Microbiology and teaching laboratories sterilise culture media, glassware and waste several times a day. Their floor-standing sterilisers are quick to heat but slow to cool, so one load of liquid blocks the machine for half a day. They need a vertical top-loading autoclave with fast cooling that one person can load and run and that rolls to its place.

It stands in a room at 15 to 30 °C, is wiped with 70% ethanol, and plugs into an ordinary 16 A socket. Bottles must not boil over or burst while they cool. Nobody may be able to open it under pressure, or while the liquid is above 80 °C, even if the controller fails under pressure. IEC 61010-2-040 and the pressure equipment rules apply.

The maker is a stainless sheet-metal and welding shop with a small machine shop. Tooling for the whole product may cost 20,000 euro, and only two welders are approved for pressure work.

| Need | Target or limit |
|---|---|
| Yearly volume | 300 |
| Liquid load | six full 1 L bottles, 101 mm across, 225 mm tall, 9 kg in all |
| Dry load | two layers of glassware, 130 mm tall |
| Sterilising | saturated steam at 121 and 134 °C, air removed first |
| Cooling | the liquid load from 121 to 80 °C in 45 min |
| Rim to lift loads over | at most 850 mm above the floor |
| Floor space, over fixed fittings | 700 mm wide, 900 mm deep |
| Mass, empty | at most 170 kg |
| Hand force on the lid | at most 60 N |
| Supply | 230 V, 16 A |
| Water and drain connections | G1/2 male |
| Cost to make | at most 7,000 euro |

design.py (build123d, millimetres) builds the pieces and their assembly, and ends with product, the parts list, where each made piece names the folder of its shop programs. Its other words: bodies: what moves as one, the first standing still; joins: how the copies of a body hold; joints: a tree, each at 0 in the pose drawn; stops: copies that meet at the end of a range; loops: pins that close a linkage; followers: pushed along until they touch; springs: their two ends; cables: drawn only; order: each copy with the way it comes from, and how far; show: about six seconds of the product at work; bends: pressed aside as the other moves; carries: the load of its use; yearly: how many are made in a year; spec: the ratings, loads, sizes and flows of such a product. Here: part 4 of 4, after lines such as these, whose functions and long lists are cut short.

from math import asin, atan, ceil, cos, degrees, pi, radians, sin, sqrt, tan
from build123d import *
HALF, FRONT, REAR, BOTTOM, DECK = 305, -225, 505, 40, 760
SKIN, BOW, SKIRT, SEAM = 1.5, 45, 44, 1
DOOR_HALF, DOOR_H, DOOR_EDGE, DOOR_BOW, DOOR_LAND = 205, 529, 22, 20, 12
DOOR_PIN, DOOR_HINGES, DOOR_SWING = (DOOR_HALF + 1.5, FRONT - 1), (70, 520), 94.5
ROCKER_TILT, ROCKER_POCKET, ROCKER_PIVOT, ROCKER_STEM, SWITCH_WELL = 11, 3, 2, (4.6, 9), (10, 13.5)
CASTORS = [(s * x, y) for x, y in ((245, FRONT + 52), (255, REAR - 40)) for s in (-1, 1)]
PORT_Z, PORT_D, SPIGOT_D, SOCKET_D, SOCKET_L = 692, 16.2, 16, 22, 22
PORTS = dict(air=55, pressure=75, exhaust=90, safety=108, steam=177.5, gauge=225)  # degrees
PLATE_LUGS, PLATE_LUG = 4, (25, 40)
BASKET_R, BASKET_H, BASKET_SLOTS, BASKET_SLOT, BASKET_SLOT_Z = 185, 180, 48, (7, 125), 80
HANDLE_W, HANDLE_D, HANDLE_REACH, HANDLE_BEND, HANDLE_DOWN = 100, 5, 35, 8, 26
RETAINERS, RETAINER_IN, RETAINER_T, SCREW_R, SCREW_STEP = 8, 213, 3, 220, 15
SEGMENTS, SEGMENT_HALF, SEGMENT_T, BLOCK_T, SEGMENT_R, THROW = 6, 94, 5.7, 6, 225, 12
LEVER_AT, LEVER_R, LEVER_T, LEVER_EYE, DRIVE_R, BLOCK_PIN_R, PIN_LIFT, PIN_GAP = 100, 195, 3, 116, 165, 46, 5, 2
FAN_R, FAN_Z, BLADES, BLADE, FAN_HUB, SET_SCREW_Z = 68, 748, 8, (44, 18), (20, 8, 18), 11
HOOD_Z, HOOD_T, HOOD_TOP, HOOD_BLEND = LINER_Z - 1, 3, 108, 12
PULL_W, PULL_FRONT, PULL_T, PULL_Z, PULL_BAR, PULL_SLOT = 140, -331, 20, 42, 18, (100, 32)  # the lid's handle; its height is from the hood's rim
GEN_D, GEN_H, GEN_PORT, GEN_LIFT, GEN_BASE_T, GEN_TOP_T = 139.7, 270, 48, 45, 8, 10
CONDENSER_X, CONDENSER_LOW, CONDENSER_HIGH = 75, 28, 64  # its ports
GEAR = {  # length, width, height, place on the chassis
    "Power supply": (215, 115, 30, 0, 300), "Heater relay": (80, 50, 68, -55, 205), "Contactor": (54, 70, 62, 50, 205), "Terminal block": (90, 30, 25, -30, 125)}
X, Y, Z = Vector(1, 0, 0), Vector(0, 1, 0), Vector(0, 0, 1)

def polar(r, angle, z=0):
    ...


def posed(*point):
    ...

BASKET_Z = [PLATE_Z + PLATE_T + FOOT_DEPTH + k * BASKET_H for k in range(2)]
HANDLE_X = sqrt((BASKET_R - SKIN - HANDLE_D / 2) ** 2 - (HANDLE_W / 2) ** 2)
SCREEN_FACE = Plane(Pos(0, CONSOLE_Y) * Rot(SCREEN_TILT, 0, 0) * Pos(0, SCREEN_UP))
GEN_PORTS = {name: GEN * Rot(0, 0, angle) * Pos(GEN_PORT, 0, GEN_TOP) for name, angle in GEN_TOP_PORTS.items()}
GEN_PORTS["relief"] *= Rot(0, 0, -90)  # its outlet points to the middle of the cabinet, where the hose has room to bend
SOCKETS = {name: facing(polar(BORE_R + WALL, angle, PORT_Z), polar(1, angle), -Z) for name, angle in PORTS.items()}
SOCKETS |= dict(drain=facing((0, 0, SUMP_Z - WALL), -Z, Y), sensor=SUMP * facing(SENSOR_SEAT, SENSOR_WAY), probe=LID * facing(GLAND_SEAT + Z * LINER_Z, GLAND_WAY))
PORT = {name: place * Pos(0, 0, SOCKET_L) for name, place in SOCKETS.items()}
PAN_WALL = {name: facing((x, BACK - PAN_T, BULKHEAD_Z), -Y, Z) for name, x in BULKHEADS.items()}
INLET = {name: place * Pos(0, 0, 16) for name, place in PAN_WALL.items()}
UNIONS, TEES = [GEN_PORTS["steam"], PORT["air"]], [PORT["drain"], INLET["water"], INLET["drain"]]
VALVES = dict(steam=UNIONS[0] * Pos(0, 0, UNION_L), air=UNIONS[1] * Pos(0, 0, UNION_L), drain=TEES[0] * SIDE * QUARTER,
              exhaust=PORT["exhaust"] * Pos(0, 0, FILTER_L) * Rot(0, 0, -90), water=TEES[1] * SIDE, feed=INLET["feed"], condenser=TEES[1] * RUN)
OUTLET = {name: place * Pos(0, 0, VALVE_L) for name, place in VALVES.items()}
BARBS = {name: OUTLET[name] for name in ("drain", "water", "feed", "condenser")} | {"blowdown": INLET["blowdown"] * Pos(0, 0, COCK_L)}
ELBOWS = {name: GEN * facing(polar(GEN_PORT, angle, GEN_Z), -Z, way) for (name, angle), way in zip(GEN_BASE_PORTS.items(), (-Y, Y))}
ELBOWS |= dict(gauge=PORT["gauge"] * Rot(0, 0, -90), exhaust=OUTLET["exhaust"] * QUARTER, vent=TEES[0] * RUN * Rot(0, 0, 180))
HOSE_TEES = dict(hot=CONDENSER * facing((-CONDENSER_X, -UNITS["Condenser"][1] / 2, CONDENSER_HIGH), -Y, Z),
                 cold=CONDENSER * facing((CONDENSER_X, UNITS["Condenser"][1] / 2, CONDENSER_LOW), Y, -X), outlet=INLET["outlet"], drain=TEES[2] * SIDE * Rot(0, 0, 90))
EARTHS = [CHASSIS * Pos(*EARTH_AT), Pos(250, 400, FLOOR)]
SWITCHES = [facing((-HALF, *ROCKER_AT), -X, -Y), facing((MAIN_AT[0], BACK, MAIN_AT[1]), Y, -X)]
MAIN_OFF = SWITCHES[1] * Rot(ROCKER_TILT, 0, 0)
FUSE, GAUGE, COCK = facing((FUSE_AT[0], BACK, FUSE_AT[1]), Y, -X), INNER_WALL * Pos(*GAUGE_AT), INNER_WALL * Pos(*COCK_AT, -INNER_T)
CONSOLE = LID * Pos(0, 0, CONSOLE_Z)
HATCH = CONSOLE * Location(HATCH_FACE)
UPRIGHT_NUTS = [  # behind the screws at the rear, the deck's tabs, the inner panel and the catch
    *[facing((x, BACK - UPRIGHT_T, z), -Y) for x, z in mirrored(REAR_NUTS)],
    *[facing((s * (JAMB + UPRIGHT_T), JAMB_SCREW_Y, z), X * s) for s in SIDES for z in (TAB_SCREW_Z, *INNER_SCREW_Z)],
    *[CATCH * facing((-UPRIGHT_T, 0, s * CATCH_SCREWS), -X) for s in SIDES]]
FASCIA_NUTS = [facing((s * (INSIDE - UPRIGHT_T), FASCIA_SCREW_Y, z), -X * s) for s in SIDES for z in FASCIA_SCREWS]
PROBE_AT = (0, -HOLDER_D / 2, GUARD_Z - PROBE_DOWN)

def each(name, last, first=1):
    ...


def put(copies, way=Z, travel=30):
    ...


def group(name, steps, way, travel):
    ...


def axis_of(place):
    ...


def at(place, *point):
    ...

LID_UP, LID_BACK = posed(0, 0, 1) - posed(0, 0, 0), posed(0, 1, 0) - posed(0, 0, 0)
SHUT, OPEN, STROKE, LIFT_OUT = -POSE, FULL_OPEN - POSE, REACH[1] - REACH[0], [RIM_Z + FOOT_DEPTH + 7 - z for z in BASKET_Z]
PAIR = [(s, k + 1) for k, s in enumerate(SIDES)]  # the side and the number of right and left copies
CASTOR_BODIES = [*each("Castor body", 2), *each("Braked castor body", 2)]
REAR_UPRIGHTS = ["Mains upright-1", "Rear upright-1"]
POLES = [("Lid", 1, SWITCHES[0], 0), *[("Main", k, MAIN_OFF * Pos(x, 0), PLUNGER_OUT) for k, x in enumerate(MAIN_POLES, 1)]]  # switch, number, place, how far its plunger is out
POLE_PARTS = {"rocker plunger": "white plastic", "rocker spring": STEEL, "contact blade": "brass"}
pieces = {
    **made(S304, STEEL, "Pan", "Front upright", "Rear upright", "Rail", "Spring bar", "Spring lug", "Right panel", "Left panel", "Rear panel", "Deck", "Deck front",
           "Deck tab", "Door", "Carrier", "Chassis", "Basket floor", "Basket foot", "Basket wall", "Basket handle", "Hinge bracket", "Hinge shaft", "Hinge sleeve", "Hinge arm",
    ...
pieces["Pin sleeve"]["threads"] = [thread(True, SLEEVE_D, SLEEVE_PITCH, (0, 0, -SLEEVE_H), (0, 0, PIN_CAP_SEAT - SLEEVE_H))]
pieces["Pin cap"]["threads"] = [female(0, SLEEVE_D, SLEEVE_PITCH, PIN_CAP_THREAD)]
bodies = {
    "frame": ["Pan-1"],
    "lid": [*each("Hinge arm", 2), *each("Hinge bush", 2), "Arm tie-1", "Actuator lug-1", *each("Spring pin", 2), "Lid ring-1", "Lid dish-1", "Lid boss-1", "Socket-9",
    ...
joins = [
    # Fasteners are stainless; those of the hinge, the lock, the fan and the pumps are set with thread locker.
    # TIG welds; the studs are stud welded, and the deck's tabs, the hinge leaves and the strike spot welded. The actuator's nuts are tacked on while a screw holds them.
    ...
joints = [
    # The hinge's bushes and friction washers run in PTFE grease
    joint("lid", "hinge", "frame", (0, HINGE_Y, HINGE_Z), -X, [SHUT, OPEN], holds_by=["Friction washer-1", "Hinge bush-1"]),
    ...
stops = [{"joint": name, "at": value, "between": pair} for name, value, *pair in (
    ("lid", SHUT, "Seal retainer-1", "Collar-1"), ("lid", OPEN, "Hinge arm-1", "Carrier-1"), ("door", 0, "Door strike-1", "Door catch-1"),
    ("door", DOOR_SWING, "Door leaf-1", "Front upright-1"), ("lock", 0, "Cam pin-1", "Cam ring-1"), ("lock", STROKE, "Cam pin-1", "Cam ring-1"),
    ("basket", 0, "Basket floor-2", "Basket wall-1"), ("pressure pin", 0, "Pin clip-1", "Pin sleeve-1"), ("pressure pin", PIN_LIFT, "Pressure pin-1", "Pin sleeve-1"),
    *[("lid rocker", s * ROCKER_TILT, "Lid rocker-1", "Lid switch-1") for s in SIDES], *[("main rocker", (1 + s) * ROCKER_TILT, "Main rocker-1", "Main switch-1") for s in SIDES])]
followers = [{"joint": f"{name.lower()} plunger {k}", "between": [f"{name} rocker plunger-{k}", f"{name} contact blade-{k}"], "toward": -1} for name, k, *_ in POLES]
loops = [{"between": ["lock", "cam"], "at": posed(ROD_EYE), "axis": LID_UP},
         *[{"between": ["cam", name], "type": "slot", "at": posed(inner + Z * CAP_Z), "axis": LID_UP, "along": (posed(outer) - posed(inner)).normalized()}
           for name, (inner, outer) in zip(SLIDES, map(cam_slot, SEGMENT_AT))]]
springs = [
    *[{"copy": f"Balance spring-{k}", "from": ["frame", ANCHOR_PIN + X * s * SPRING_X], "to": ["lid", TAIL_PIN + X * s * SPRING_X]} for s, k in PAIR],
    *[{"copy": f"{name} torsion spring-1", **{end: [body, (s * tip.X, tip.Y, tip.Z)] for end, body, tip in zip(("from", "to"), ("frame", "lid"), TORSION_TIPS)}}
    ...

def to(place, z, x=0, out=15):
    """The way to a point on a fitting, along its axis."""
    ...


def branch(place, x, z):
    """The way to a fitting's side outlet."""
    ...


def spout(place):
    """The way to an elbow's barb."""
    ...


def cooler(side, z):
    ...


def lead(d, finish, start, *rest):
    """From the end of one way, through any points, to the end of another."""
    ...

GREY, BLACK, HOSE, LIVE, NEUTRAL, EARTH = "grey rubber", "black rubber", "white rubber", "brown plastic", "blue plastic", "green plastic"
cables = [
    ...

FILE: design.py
    lead(13, HOSE, to(BARBS["condenser"], 25), *cooler(-1, CONDENSER_LOW)), lead(13, HOSE, cooler(1, CONDENSER_HIGH), (135, 355, 131), (90, 395, 107), *to(HOSE_TEES["outlet"], 41)),
    # each safety valve to its own outlet, in a bore of 12, and the gauge
    lead(18, HOSE, branch(PORT["safety"], 27, 22), (-80, 252, 580), (-72, 300, 400), (-58, 335, 190), (-52, 380, 118), *to(INLET["safety"], 27)),
    lead(18, HOSE, branch(GEN_PORTS["relief"], 27, 22), (-135, 396, 410), (-98, 390, 349), (-114, 352, 193), (-103, 386, 122), *to(INLET["relief"], 27)),
    lead(13, HOSE, spout(ELBOWS["gauge"]), (-225, -112, 665), (-235, -108, 600), (-225, -125, 330), (-150, -135, 235), (-45, -135, 215), (-10, -152, 215), *to(GAUGE, -45, out=-15)),
]


def one_by_one(copies, way, travel):
    return [put(copy, way, travel) for copy in copies]


def screwed_in(name, places, first=1, travel=14):
    return [put(f"{name}-{k + first}", axis_of(place), travel) for k, place in enumerate(places)]


def basket(k):
    return group(f"basket {k}", [put(f"Basket floor-{k}"), put(f"Basket foot-{k}", -Z), put(f"Basket wall-{k}"),
                                 put(f"Basket handle-{2 * k - 1}", -X), put(f"Basket handle-{2 * k}", X)], Z, LIFT_OUT[k - 1] + 30)


def earthing(k):
    return [put(f"{name}-{k}", axis_of(EARTHS[k - 1]), 50) for name in ("Earth stud", "Toothed washer", "Earth tag", "Earth nut")]


def switch_parts(name):
    return [f"{name} switch-1", f"{name} rocker-1", *[f"{name} {part}-{k}" for of, k, *_ in POLES if of == name for part in POLE_PARTS]]


def both_sides(name, travel, first=1):
    return [put(f"{name}-{k + first - 1}", X * s, travel) for s, k in PAIR]


FITTINGS = {f"{name}-{k}": place for name, places in (
    ("Solenoid valve", VALVES.values()), ("Union", UNIONS), ("Tee", TEES), ("Hose barb", BARBS.values()), ("Hose elbow", ELBOWS.values()), ("Hose tee", HOSE_TEES.values()),
    ("Bulkhead", PAN_WALL.values()), ("Relief barb", (INLET["safety"], INLET["relief"])), ("Check valve", [TEES[2]]), ("Drain cock", [INLET["blowdown"]]),
    ("Air filter", [PORT["air"]]), ("Exhaust filter", [PORT["exhaust"]]), ("Tube fitting", [OUTLET["steam"]]), ("Tube elbow", [PORT["steam"]]),
    ("Safety valve", [PORT["safety"]]), ("Pressure sensor", (PORT["pressure"], GEN_PORTS["boiler"]))) for k, place in enumerate(places, 1)}


def made_up(*copies):
    return [put(copy, axis_of(FITTINGS[copy]), 14) for copy in copies]


def train(*copies, travel=30):
    """Fittings that are screwed together on the bench, where the valves' coils have room to turn, and then go in as one."""
    return group(f"on {copies[0]}", made_up(*copies), axis_of(FITTINGS[copies[0]]), travel)


frame_steps = [
    put("Pan-1"), put("Spring bar-1", Z, 60), put(each("Spring lug", 2)), *earthing(2), *group("chassis", [put("Chassis-1"), *earthing(1)], Z, 60),
    put(each("Front upright", 2), -Y, 60), put(REAR_UPRIGHTS, Y, 60), put(each("Rail", 2), Z, 80),
    *screwed_in("Upright nut", UPRIGHT_NUTS, travel=5), *screwed_in("Fascia nut", FASCIA_NUTS, travel=5),
    *group("inner panel", [put("Inner panel-1"), put("Gauge-1", -Y, 60), put("Vent cock-1", Y), put("Cock nut-1", -Y)], -Y, 60),
    put(each("Inner screw", 2), -X, 12), put(each("Inner screw", 4, 3), X, 12),
    *group("door", [put("Door-1"), put(each("Door leaf", 2), X), put(each("Jamb leaf", 2), X), put("Door strike-1", Y)], -Y, 40),
    *[put([f"Castor stem-{k}", body, f"Castor wheels-{k}"], -Z) for k, body in enumerate(CASTOR_BODIES, 1)],
    *[{"put": [f"Castor nut-{k}"], "path": [Z * 80, Y * (70 if y < 0 else -70), X * x / 2]} for k, (x, y) in enumerate(CASTORS, 1)],
    put("Door catch-1", X), put(each("Catch screw", 2), X, 12),
    *train("Bulkhead-1", "Tee-3", "Check valve-1", "Hose tee-4"), *train("Bulkhead-2", "Hose tee-3"),
    *train("Bulkhead-3", "Tee-2", "Solenoid valve-5", "Solenoid valve-7", "Hose barb-2", "Hose barb-4"),
    *train("Bulkhead-4", "Relief barb-1", travel=180), *train("Bulkhead-5", "Relief barb-2", travel=180),
    *train("Bulkhead-6", "Solenoid valve-6", "Hose barb-3"), *train("Bulkhead-7", "Drain cock-1", "Hose barb-5"), put(each("Bulkhead nut", 7), Y),
    *one_by_one(each("Generator spacer", 4), Z, 60),
    {"group": "generator", "steps": [put("Generator base-1"), put("Generator shell-1"), put("Generator top-1"), {"put": ["Generator jacket-1"], "in_place": "wound"},
                                     put("Generator relief valve-1"), put("Level probe-1", Z, 140), put(["Pressure switch-1", "Vacuum breaker-1"]),
                                     *made_up("Pressure sensor-2", "Hose elbow-1", "Hose elbow-2"), *train("Union-1", "Solenoid valve-1", "Tube fitting-1"), put("Heater-1", Z, GEN_H)]},
    {"put": ["@generator"], "path": [Z * 110, X * 120, Y * 320]},
    *one_by_one([*each("Generator screw", 4), "Compressor-1", "Vacuum pump-1", "Feed pump-1"], Z, 70), put(each("Generator nut", 4), -Z, 12),
    *group("condenser", [put("Condenser-1"), *made_up("Hose tee-1", "Hose tee-2")], Z, 60), *one_by_one(each("Pan screw", 8), Z, 50),
    put(["Cord gland-1", "Fuse holder-1"], Y, 60), {"put": ["Gland nut-1"], "path": [-Y * 70, X * 80]},
    put(switch_parts("Main"), Y), put(["Cord gland-2", "Chassis grommet-1"], -X), {"put": ["Gland nut-2"], "path": [X * 30, -Y * 50, X * 80]},
    put([f"{name}-1" for name in GEAR], X, 140), put(each("Gear screw", 8), X, 140), put(each("Board spacer", 6), X, 140), put("Control board-1", X, 140), put(each("Board screw", 6), X, 140)]

vessel_steps = [
    put("Shell-1"), *group("collar", [put("Collar-1"), put(each("Carrier dowel", 2), -Z)], Z, 30), *group("bottom", [put("Bottom dish-1"), put(each("Plate lug", PLATE_LUGS))], -Z, 30),
    put("Carrier-1", -Z, 520), put(each("Hinge bracket", 2)), put("Cooling coil-2", -Z, 440), put("Cooling coil-1", -Z, 280),
    *screwed_in("Socket", list(SOCKETS.values())[:8]), {"put": ["Insulation-1"], "in_place": "wound"}, put("Bottom jacket-1", -Z, 60), put(each("Coil elbow", 4), Y),
    *made_up("Safety valve-1", "Pressure sensor-1", "Tube elbow-1", "Hose elbow-3", "Exhaust filter-1", "Solenoid valve-4", "Hose elbow-4"),
    *train("Union-2", "Solenoid valve-2", "Air filter-1"), *train("Tee-1", "Solenoid valve-3", "Hose barb-1", "Hose elbow-5"),
    put("Chamber sensor-1", axis_of(PORT["sensor"]), 90), put("Steam pipe-1", polar(1, PORTS["steam"] - 90))]

lid_steps = [
    put("Lid ring-1"), put("Lid dish-1", LID_UP), *group("boss", [put("Lid boss-1"), put("Pin sleeve-1", -LID_UP)], LID_UP, 50),
    put("Socket-9", axis_of(PORT["probe"])), put(each("Guard post", 2), -LID_UP, 110),
    put("Pin spring-1", -LID_UP, 50), put("Pressure pin-1", -LID_UP, 60), put("Pin clip-1", -X),
    {"put": ["Lid jacket-1"], "in_place": "wound"}, put("Lid seal-1", -LID_UP), put(each("Seal retainer", RETAINERS), -LID_UP), put(each("Retainer screw", 3 * RETAINERS), -LID_UP),
    put(each("Guide block", SEGMENTS), LID_UP), put(each("Lock segment", SEGMENTS), LID_UP), put(each("Cam pin", SEGMENTS), LID_UP),
    *group("cam", [put("Cam lever-1"), put("Actuator nut-2", -LID_UP, 10), put("Cam ring-1", -LID_UP)], LID_UP, 90), put("Cap ring-1", LID_UP, 100), put("Liner-1", LID_UP, 90),
    put(each("Cap washer", 8), LID_UP), put(each("Cap screw", 8), LID_UP, 35), put(each("Arm shim", 4), LID_UP),
    *group("arms", [put("Hinge arm-1"), put("Arm tie-1", -X), put("Hinge arm-2", -X), put("Actuator lug-1", LID_UP), put("Actuator nut-1", -LID_UP, 10),
                    put("Hinge bush-1", -X), put("Hinge bush-2", X)], LID_UP, 120),
    put(each("Arm screw", 4), LID_UP, 70), put(["Fan drive-1", "Fan shaft-1"], LID_UP, 90), put("Drive nut-1", -LID_UP, 90), put("Pin diaphragm-1", -LID_UP), put("Pin cap-1", -LID_UP),
    *group("fan wheel", [put("Fan disc-1"), put("Fan hub-1", LID_UP), put(each("Fan blade", BLADES), -LID_UP), put("Fan set screw-1", X)], -LID_UP, 80),
    *group("guard", [put("Fan guard-1"), put("Lead hook-1", -LID_UP), put("Probe holder-1", -LID_UP), put("Holder screw-1", LID_UP), put("Probe ring-1", -LID_UP)], -LID_UP, 30),
    put(each("Guard screw", 2), -LID_UP),
    put("Probe gland-1", axis_of(PORT["probe"]), 40), put("Load probe-1", -LID_BACK, 50), put(["Actuator-1", "Actuator rod-1"], LID_UP), put(each("Actuator pin", 2), LID_UP),
    put("Lid sensor-1", LID_UP), put("Sensor nut-1", -LID_UP), put("Sensor nut-2", LID_UP)]

hood_steps = [put("Hood-1"), put([*each("Hood block", 6), "Nose block-1"], -LID_UP), put("Lid handle-1", -LID_BACK),
              *group("console", [put("Console-1"), put(each("Hood block", 8, 7), -axis_of(HATCH), 15), put("Display-1", -axis_of(CONSOLE * Location(SCREEN_FACE)), 10)], LID_UP, 30),
              put("Console hatch-1", axis_of(HATCH)), put(each("Hatch screw", 2), axis_of(HATCH))]

order = [
    *frame_steps, *group("vessel", vessel_steps, Z, 640), put(each("Carrier bolt", 4), Z, 60), *one_by_one(each("Rail sleeve", 4), -Z, 45), *one_by_one(each("Carrier nut", 4), -Z, 20),
    *group("strainer", [put("Strainer-1"), put("Strainer key-1")], Z, 560), put("Load plate-1", Z, 510), *basket(1), *basket(2), put(each("Deck buffer", 4)),
    *group("deck", [put("Deck-1"), put("Deck front-1", -Y), put(each("Deck tab", 2), -Z), put(switch_parts("Lid"), -X), put("Grommet-1")], Z, 120),
    put("Tab screw-1", -X), put("Tab screw-2", X), put(each("Deck screw", 2), Y), {"put": ["Deck sealant-1"], "in_place": "poured"},
    put(["Right torsion spring-1", "Left torsion spring-1"], Z, 70),
    {"group": "lid", "steps": lid_steps}, {"put": ["@lid"], "path": [(0, -8, 30), (0, -45, 55), (0, -30, 28), (0, 0, 40)]},
    put(each("Friction washer", 2), Y), put("Hinge sleeve-1", Y), put("Hinge shaft-1", X, 270), put(each("Dog screw", 2), Y, 10),
    *[{"put": [f"{name}-{k + first}"], "path": [X * s * way, Y * 50]} for name, first, way in (
        ("Friction washer", 2, 7.5), ("Belleville washer", 0, 3.75), ("Shaft shim", 0, 2), ("End washer", 0, 1)) for s, k in PAIR], *both_sides("Shaft screw", 20),
    *group("hood", hood_steps, LID_UP, 120), *one_by_one([*each("Hood screw", 4), "Hood screw-7"], -LID_UP, 14),
    *[{"put": [f"Hood screw-{k + 4}"], "path": [-LID_UP * 14, (0, -60, 8), X * s * 160]} for s, k in PAIR],
    *both_sides("Spring pin", 12), *both_sides("Spring pin", 12, 3),
    put(each("Balance spring", 2), Y, 30), put("Fascia-1", -Y, 60), put(each("Fascia screw", 2), X), put(each("Fascia screw", 4, 3), -X),
    {"group": "right side", "steps": [put("Right panel-1"), put(each("Panel stud", 2), -X)]}, {"put": ["@right side"], "path": [Y * 25, X * 40]},
    {"group": "left side", "steps": [put("Left panel-1"), put(each("Panel stud", 4, 3), X)]}, {"put": ["@left side"], "path": [Y * 25, -X * 40]},
    put(each("Panel screw", 4), Y), put("Rear panel-1", Y), put(each("Rear screw", 6), Y), put("Mains plug-1")]


def act(name, joint, span, grip, at, hold, by, curve):
    return {"act": name, "joint": joint, "from": span[0], "to": span[1], "grip": grip, "at": at, "hold": hold, "by": by, "curve": curve, "source": "worked"}


def click(name):
    """What resists a rocker: each pole's spring, and its plunger on the blade."""
    return [by for of, k, *_ in POLES if of == name for by in (f"{name} rocker spring-{k}", [f"{name} rocker plunger-{k}", f"{name} contact blade-{k}"])] + ["grease"]


BALANCE = [*each("Balance spring", 2), "Right torsion spring-1", "Left torsion spring-1", ["Friction washer-1", "Hinge bush-1"], ["Friction washer-3", "Hinge arm-1"], "grease"]
PULL, NOSE, GRIP = posed(0, PULL_FRONT + PULL_BAR / 2, HOOD_Z + PULL_Z), posed(0, -235, HOOD_Z + 102), (HANDLE_X - HANDLE_REACH, 0, BASKET_Z[1] + BASKET_H - HANDLE_DOWN)
acts = [
    act("key press", "main rocker", (0, 2 * ROCKER_TILT), "Main rocker-1", at(MAIN_OFF, 0, 10, 4.3), "Mains upright-1", click("Main"), [[0, 5], [ROCKER_TILT - 2, 3.8], [ROCKER_TILT + 2, -1.7], [2 * ROCKER_TILT, -2.5]]),
    act("hold the rocker to unlock or lock the lid", "lid rocker", (0, ROCKER_TILT), "Lid rocker-1", at(SWITCHES[0], 0, 6, 4.3), "Deck-1", click("Lid"), [[0, 5.1], [ROCKER_TILT, 3.6]]),
    act("raise the lid", "lid", (SHUT, OPEN), "Lid handle-1", PULL, "Deck-1", BALANCE, [[SHUT, -8], [-28, -3], [-10, 6], [0, 8], [20, 11], [OPEN, 8]]),
    act("lower a basket", "basket", (LIFT_OUT[1], 0), "Basket handle-3", GRIP, "Deck-1", ["its weight"], [[LIFT_OUT[1], -33], [0, -33]]),
    act("draw the probe from its holder", "probe", (0, 50), "Load probe-1", posed(Vector(PROBE_AT) - Y * 14), "Probe holder-1", [["Probe ring-1", "Load probe-1"]], [[0, 3], [20, 3], [24, 1.5], [41, 1.5], [45, 0.3], [50, 0.3]]),
    act("press the lid down", "lid", (OPEN, SHUT), "Hood-1", NOSE, "Deck-1", [*BALANCE, ["Lid seal-1", "Collar-1"]], [[OPEN, 8], [20, 5.5], [0, 8], [-10, 11], [-28, 20], [SHUT + 1, 27], [SHUT, 47]]),
    act("lift", "basket", (0, LIFT_OUT[1]), "Basket handle-3", GRIP, "Deck-1", ["its weight"], [[0, 33], [LIFT_OUT[1], 33]]),
    act("door", "door", (0, DOOR_SWING), "Door-1", (SKIN - DOOR_HALF, FRONT - 15, BOTTOM + 3), "Front upright-2", ["Door catch-1"], [[0, 52], [0.3, 28], [1, 10], [3, 4], [10, 0.5], [DOOR_SWING, 0.5]])]

spec = {
    "size": [2 * HALF, 870, None], "grams": 154000,
    "volts": 230, "watts": 3600, "hot": {"Heater-1": 160}, "bar": 2.9, "range_c": [5, 140],
    "mates": [["Bulkhead-1", "G1/2"]], "meets": ["water", "autoclave"],
    "wetted": ["Shell-1", "Bottom dish-1", "Collar-1", "Lid ring-1", "Lid dish-1", "Lid boss-1", "Lid seal-1", "Pin sleeve-1", "Pin cap-1", "Pin diaphragm-1",
               "Fan guard-1", "Fan disc-1", "Probe holder-1", "Probe ring-1", "Strainer-1", "Load plate-1", "Basket wall-1", "Basket floor-1"],
    "loads": [{"in": "Shell-1", "bar": 2.9}, {"in": "Generator shell-1", "bar": 4}, {"joint": "lid", "newtons": 60}],
    "work": [{"drive": "lock", "by": "motor", "out": "segment 1", "travel": THROW, "newtons": 20, "rated": 100}],
    "flows": [{"of": "steam", "bar": 2.9, "in": at(GEN_PORTS["steam"], 0, 0, -5), "out": at(PORT["steam"], 0, 0, -SOCKET_L), "bore": 6},
              {"of": "water", "bar": 2.9, "in": at(PORT["drain"], 0, 0, -SOCKET_L), "out": at(OUTLET["drain"], 0, 0, -15), "bore": 6}],
    "acts": acts}

product = {
    "name": "Vertical top-loading autoclave with fast cooling", "yearly": 300,
    "pieces": pieces, "bodies": bodies, "joins": joins, "joints": joints, "stops": stops, "loops": loops, "followers": followers, "springs": springs, "cables": cables, "order": order,
    "bends": [["Lid seal-1", "Collar-1"], ["Probe ring-1", "Load probe-1"]],
    "carries": [{"on": ["Basket floor-2"], "newtons": 100}, {"on": ["Basket floor-1"], "newtons": 100}],
    "show": [{"move": {"lid": OPEN}, "seconds": 0.8}, {"move": {"basket": LIFT_OUT[1]}, "seconds": 0.9}, {"move": {"basket": 0}, "seconds": 0.9},
             {"move": {"lid": SHUT}, "seconds": 1.3}, {"move": {"lock": STROKE}, "seconds": 0.6}, {"light": True, "seconds": 0.8},
             {"move": {"pressure pin": PIN_LIFT}, "seconds": 0.3}, {"move": {"fan": 720}, "seconds": 0.6, "steady": True}],
    "spec": spec,
}
